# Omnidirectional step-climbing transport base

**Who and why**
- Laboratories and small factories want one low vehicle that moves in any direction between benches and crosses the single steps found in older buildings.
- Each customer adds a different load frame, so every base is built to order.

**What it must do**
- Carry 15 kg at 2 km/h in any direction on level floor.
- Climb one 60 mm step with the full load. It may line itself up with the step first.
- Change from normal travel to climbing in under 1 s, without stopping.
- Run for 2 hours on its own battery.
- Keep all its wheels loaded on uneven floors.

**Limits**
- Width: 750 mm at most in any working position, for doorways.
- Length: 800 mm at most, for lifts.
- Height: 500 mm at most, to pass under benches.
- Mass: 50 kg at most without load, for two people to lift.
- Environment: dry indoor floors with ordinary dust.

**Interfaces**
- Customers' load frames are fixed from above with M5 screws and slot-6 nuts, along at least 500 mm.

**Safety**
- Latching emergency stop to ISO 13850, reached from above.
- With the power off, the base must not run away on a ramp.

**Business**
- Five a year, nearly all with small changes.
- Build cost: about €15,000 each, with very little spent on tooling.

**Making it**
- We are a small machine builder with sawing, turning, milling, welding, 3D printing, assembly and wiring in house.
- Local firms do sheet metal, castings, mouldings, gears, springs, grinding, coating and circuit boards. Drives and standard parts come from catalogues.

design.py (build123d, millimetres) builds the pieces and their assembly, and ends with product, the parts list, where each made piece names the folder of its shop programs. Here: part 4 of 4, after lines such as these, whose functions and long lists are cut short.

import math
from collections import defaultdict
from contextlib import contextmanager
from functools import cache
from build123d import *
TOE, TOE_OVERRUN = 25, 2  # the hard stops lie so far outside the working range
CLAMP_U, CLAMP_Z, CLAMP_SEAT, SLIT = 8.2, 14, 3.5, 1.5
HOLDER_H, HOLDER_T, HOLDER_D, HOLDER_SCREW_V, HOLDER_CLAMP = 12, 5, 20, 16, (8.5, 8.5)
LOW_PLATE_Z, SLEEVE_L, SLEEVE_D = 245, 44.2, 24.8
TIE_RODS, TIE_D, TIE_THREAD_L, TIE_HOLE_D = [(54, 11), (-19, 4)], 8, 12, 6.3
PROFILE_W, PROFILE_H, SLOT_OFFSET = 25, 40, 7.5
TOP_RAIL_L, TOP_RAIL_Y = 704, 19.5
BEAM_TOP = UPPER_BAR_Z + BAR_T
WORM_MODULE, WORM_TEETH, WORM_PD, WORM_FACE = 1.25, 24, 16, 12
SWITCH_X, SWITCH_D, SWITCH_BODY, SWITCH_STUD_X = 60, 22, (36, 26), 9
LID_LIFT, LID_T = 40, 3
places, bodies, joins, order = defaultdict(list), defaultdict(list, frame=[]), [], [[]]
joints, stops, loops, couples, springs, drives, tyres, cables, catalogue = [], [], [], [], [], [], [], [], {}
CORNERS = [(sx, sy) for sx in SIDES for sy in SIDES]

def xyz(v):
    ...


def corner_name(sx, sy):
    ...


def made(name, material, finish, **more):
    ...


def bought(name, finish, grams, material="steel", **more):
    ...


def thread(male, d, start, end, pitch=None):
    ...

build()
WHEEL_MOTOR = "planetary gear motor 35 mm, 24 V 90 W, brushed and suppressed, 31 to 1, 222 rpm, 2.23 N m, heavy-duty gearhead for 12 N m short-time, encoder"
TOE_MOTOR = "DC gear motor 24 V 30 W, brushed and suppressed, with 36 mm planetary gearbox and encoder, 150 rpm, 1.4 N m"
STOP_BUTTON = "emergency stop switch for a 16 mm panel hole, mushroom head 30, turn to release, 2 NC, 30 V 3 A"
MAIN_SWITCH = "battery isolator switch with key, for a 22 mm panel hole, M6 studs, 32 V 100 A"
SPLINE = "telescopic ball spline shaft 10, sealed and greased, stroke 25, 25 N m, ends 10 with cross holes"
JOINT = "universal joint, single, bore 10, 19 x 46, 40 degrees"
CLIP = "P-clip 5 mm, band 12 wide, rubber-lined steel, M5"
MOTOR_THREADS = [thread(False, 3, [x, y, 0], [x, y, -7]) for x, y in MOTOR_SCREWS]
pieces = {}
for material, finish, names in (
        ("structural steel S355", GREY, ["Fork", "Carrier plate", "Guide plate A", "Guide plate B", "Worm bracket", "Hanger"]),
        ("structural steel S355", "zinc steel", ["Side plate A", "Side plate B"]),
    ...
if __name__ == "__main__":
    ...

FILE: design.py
    pieces |= made("Tie rod", "stainless steel 303", "stainless steel", threads=[thread(True, 6, [0, 0, z], [0, 0, z + TIE_THREAD_L]) for z in (-TIE_THREAD_L, SLEEVE_L)])
    for name, size, grams in (("Wheel bearing", "F6200-ZZ 10 x 30 x 9", 33), ("Small flanged bearing", "F6900-ZZ 10 x 22 x 6", 11), ("Stub bearing", "F6800-ZZ 10 x 19 x 5", 6)):
        pieces[name + " outer ring"] = bought("flanged ball bearing " + size, "steel", 0.75 * grams, "bearing steel")
        pieces[name + " inner ring"] = bought("flanged ball bearing " + size, "steel", 0.25 * grams, "bearing steel")
    pieces |= catalogue | {
        "Washer M5": {"bought": "ISO7089 M5"},
        "Nut M4": {"bought": "ISO4032 M4"},
        "Lock nut M4": {"bought": "ISO10511 M4"},
        "Shim": bought("shim ring 10 x 16 x 1, steel, DIN 988", "steel", 1),
        "Thick washer": bought("thick washer 5.3 x 15 x 2, stainless, DIN 7349", "stainless steel", 2.4, "stainless steel"),
        "Thrust washer": bought("sintered thrust washer 8 x 16 x 1.5", "bronze", 1.5, "sintered bronze SINT-A50, oil-soaked"),
        "P-clip band": bought(CLIP, "zinc steel", 4.2, "zinc steel"),
        "P-clip liner": bought(CLIP, "black rubber", 0.6, "rubber", flexible=True),
        "Nut M5": {"bought": "ISO4032 M5"},
        "Lock nut M5": {"bought": "ISO7040 M5"},
        "Insert M4": {"bought": "INSERT M4x6"},
        "Standoff": {"bought": "STANDOFF M3x10"},
        "Flange nut M6": bought("flange nut M6, smooth, class 8, zinc plated, DIN 6923", "zinc steel", 3.3, threads=[thread(False, 6, [0, 0, 0], [0, 0, 6])]),
        "Post cap": bought("push-in end cap for 25 x 25 profile", "grey plastic", 1.7, "PA6"),
        "End washer": bought("large washer 4.3 x 16 x 1.2, stainless", "stainless steel", 1.7, "stainless steel"),
        "Hammer nut": bought("hammer nut for slot 6, M5, steel", "zinc steel", 1, threads=[thread(False, 5, [0, 0, 1.3], [0, 0, -3.1])]),
        "Shoulder screw 6x10 with nylon patch": bought("shoulder screw 6 x 10, M5, ISO 7379, 12.9", "blackened steel", 6, threads=[thread(True, 5, [0, 0, -2.4], [0, 0, -9.5])]),
        "Shoulder screw 6x12": bought("shoulder screw 6 x 12, M5, ISO 7379, 12.9", "blackened steel", 6.4, threads=[thread(True, 5, [0, 0, -2.4], [0, 0, -9.5])]),
        "Small bush": bought("flanged sintered bush 8 x 12 x 8, flange 16 x 2", "bronze", 4.5, "sintered bronze SINT-A50, oil-soaked"),
        "Large bush": bought("flanged sintered bush 10 x 16 x 10, flange 22 x 3", "bronze", 12, "sintered bronze SINT-A50, oil-soaked"),
        "Linear bush": bought("high-load linear ball bush 10 x 19 x 29, self-aligning, 750 N dynamic, 935 N static", "steel", 15),
        "Shaft holder": bought("flanged shaft holder with slit clamp, bore 10", "aluminium", 14, "aluminium",
                               threads=[thread(False, 3, [HOLDER_CLAMP[0], SLIT / 2, -HOLDER_CLAMP[1]], [HOLDER_CLAMP[0], 7, -HOLDER_CLAMP[1]])]),
        "Joint yoke": bought(JOINT, "blackened steel", 24),
        "Joint cross": bought(JOINT, "steel", 7),
        "Drive sleeve": bought(SPLINE, "steel", 105),
        "Sliding shaft": bought(SPLINE, "steel", 34),
        "Stub pulley": bought("timing pulley 5GT, 40 teeth, 15 mm belt, no flanges, bore 10, pinned hub", "aluminium", 145, "aluminium 6061"),
        "Motor pulley": bought("timing pulley 5GT, 18 teeth, 15 mm belt, bore 10 with keyway", "steel", 74, threads=[thread(False, 4, [5, 0, 0], [11, 0, 0])]),
        "Toe pulley": bought("timing pulley HTD 5M, 15 teeth, 9 mm belt, bore 10, pinned hub", "steel", 42),
        "Toe motor pulley": bought("timing pulley HTD 5M, 15 teeth, 9 mm belt, bore 8 with keyway", "steel", 35, threads=[thread(False, 4, [4, 0, 0], [9, 0, 0])]),
        "Drive belt": bought("timing belt 5GT, 15 wide, endless, 430 long", "black rubber", 26, "rubber", flexible=True),
        "Long belt": bought("timing belt HTD 5M, 9 wide, endless, 1000 long", "black rubber", 31, "rubber", flexible=True),
        "Short belt": bought("timing belt HTD 5M, 9 wide, endless, 400 long", "black rubber", 12, "rubber", flexible=True),
        "Wheel gearhead": bought(WHEEL_MOTOR, "steel", 130, threads=MOTOR_THREADS),
        "Wheel motor": bought(WHEEL_MOTOR, "black paint", 470),
        "Wheel motor shaft": bought(WHEEL_MOTOR, "steel", 28),
        "Toe gearhead": bought(TOE_MOTOR, "steel", 182, threads=MOTOR_THREADS),
        "Toe motor": bought(TOE_MOTOR, "grey zinc steel", 227),
        "Toe motor shaft": bought(TOE_MOTOR, "steel", 11),
        "Stop button body": bought(STOP_BUTTON, "black plastic", 5, "PA6", threads=[thread(True, 16, [0, 0, -9.5], [0, 0, -0.5], 1)]),
        "Stop button head": bought(STOP_BUTTON, "red plastic", 6, "PA6"),
        "Stop button nut": bought(STOP_BUTTON, "grey plastic", 1.5, "PA6", threads=[thread(False, 16, [0, 0, 0], [0, 0, 4], 1)]),
        "Stop button contacts": bought(STOP_BUTTON, "grey plastic", 5, "PA6"),
        "Main switch": bought(MAIN_SWITCH, "black plastic", 70, "PA6", threads=[thread(True, SWITCH_D, [0, 0, 0.5], [0, 0, 13.5], 1)]),
        "Main switch nut": bought(MAIN_SWITCH, "black plastic", 1.5, "PA6", threads=[thread(False, SWITCH_D, [0, 0, 0], [0, 0, 4], 1)]),
        "Main switch key": bought(MAIN_SWITCH, "red plastic", 4, "PA6"),
        "Main fuse": bought("covered holder with bolt-in MIDI fuse, 32 V 50 A", "black plastic", 28, "PA6"),
        "Charging socket": bought("XLR panel socket, 3 poles, D flange, 50 V 16 A", "black plastic", 18, "PA6"),
        "Toe sensor": bought("absolute magnetic angle sensor 22 mm, 12 bit, 3.3 V, analogue output", "black plastic", 6, "PA6"),
        "Toe magnet": bought("diametral magnet in a hexagon holder with M3 stud", "stainless steel", 2, "stainless steel", threads=[thread(True, 3, [0, 0, 0], [0, 0, -5])]),
        "Hexagon standoff": bought("hexagon standoff M3 x 40, male and female, brass", "brass", 8, "brass",
                                   threads=[thread(True, 3, [0, 0, 0], [0, 0, -6]), thread(False, 3, [0, 0, LID_LIFT], [0, 0, LID_LIFT - 8])]),

        "Battery": bought("LiFePO4 battery pack 25.6 V 15 Ah, 60 A, with protection board, thermistor and fused charging port", "black plastic", 3700, "ABS and cells"),
    }

    def pose(toe, turn, lifts, seconds):
        """Toe in degrees; the wheels' turn for travel to the left, in which front and rear wheels turn against each other; the lift of each side."""
        move = {"toe motor": (TOE - toe) * WORM_TEETH}
        for sx, sy in CORNERS:
            move |= {corner_name(sx, sy) + " wheel": sx * sy * turn, corner_name(sx, sy) + " suspension": lifts[sy > 0]}
        return {"move": move, "seconds": seconds}

    product = {
        "name": "Omnidirectional mecanum step-climbing transport robot base with variable toe",
        "yearly": 5,
        "pieces": pieces,
        "bodies": bodies,
        "joins": joins,
        "joints": joints,
        "stops": stops,
        "loops": loops,
        "couples": couples,
        "springs": springs,
        # Wheels: 2.23 N m at 3.45 A through 18:40 at 94 %: 4.7 N m, and 2 km/h on the diagonal; at the bridge's limit of 10.8 A, 14.6 N m, and 12 in the worst phase of the universal joints.
        # Toe: 1.4 N m on the toe shafts, through worms of 24:1 at 25 %: 2.1 N m on each kingpin, of which a ball spline takes 0.7 at rated wheel torque.
        # The worms lock themselves. The sensor under the rear right kingpin gives the toe at switching on; the controller works from 0 to 25 degrees.
        "drives": drives,
        "rolls": {"along": xyz((0, -1, 0)), "wheels": tyres, "driven_by": "front left wheel"},
        "tools": [{"on": "Top rail-1", "at": xyz((0, -TOP_RAIL_Y, BEAM_TOP + PROFILE_W)), "payload_kg": 15}],
        "carries": [{"on": ["Top rail-1", "Top rail-2"], "newtons": 150}],
        # 25.6 V, 46 A with all five motors at their current limits, 15 A at the rated torques: 60 A battery, 50 A fuse, 100 A switch, plug J1. The pack charges by its own socket.
        # Left and right motor rail, 22 and 25 A: each has a 30 A fuse, a relay, and a resistor that charges its capacitors before the relay closes.
        # 5 V, 1 A: converter with a fuse of its own, for the controller. 3.3 V, 0.1 A: regulator, for the five encoders and the toe sensor, each on a grey ribbon.
        # Each motor: a red and a black lead from its own H bridge, which measures the current and holds it to 10.8 A (toe 3.2 A).
        # Stop button, yellow lead, on a latched plug that fits no other socket: one contact feeds all relay coils; the other enables the bridges and the coils' transistor, and tells the controller, which waits for a new start.
        # Ramps: whenever its coil is dead, a relay shorts each wheel motor, which should let the base only creep; this is to be tested. The spring-applied brakes that must hold it are not yet in this model.
        "cables": cables,
        "order": order[0],
        "show": [pose(0, 0, (0, 0), 1.2), pose(0, 150, (0, 0), 1.2), pose(TOE, 270, (0, 0), 1.2), pose(TOE, 360, (30, 0), 0.8), pose(TOE, 450, (0, 30), 0.8), pose(TOE, 540, (0, 0), 0.8)],
        "spec": {"grams": 47000, "volts": 25.6, "watts": 150, "run_hours": 2},
    }
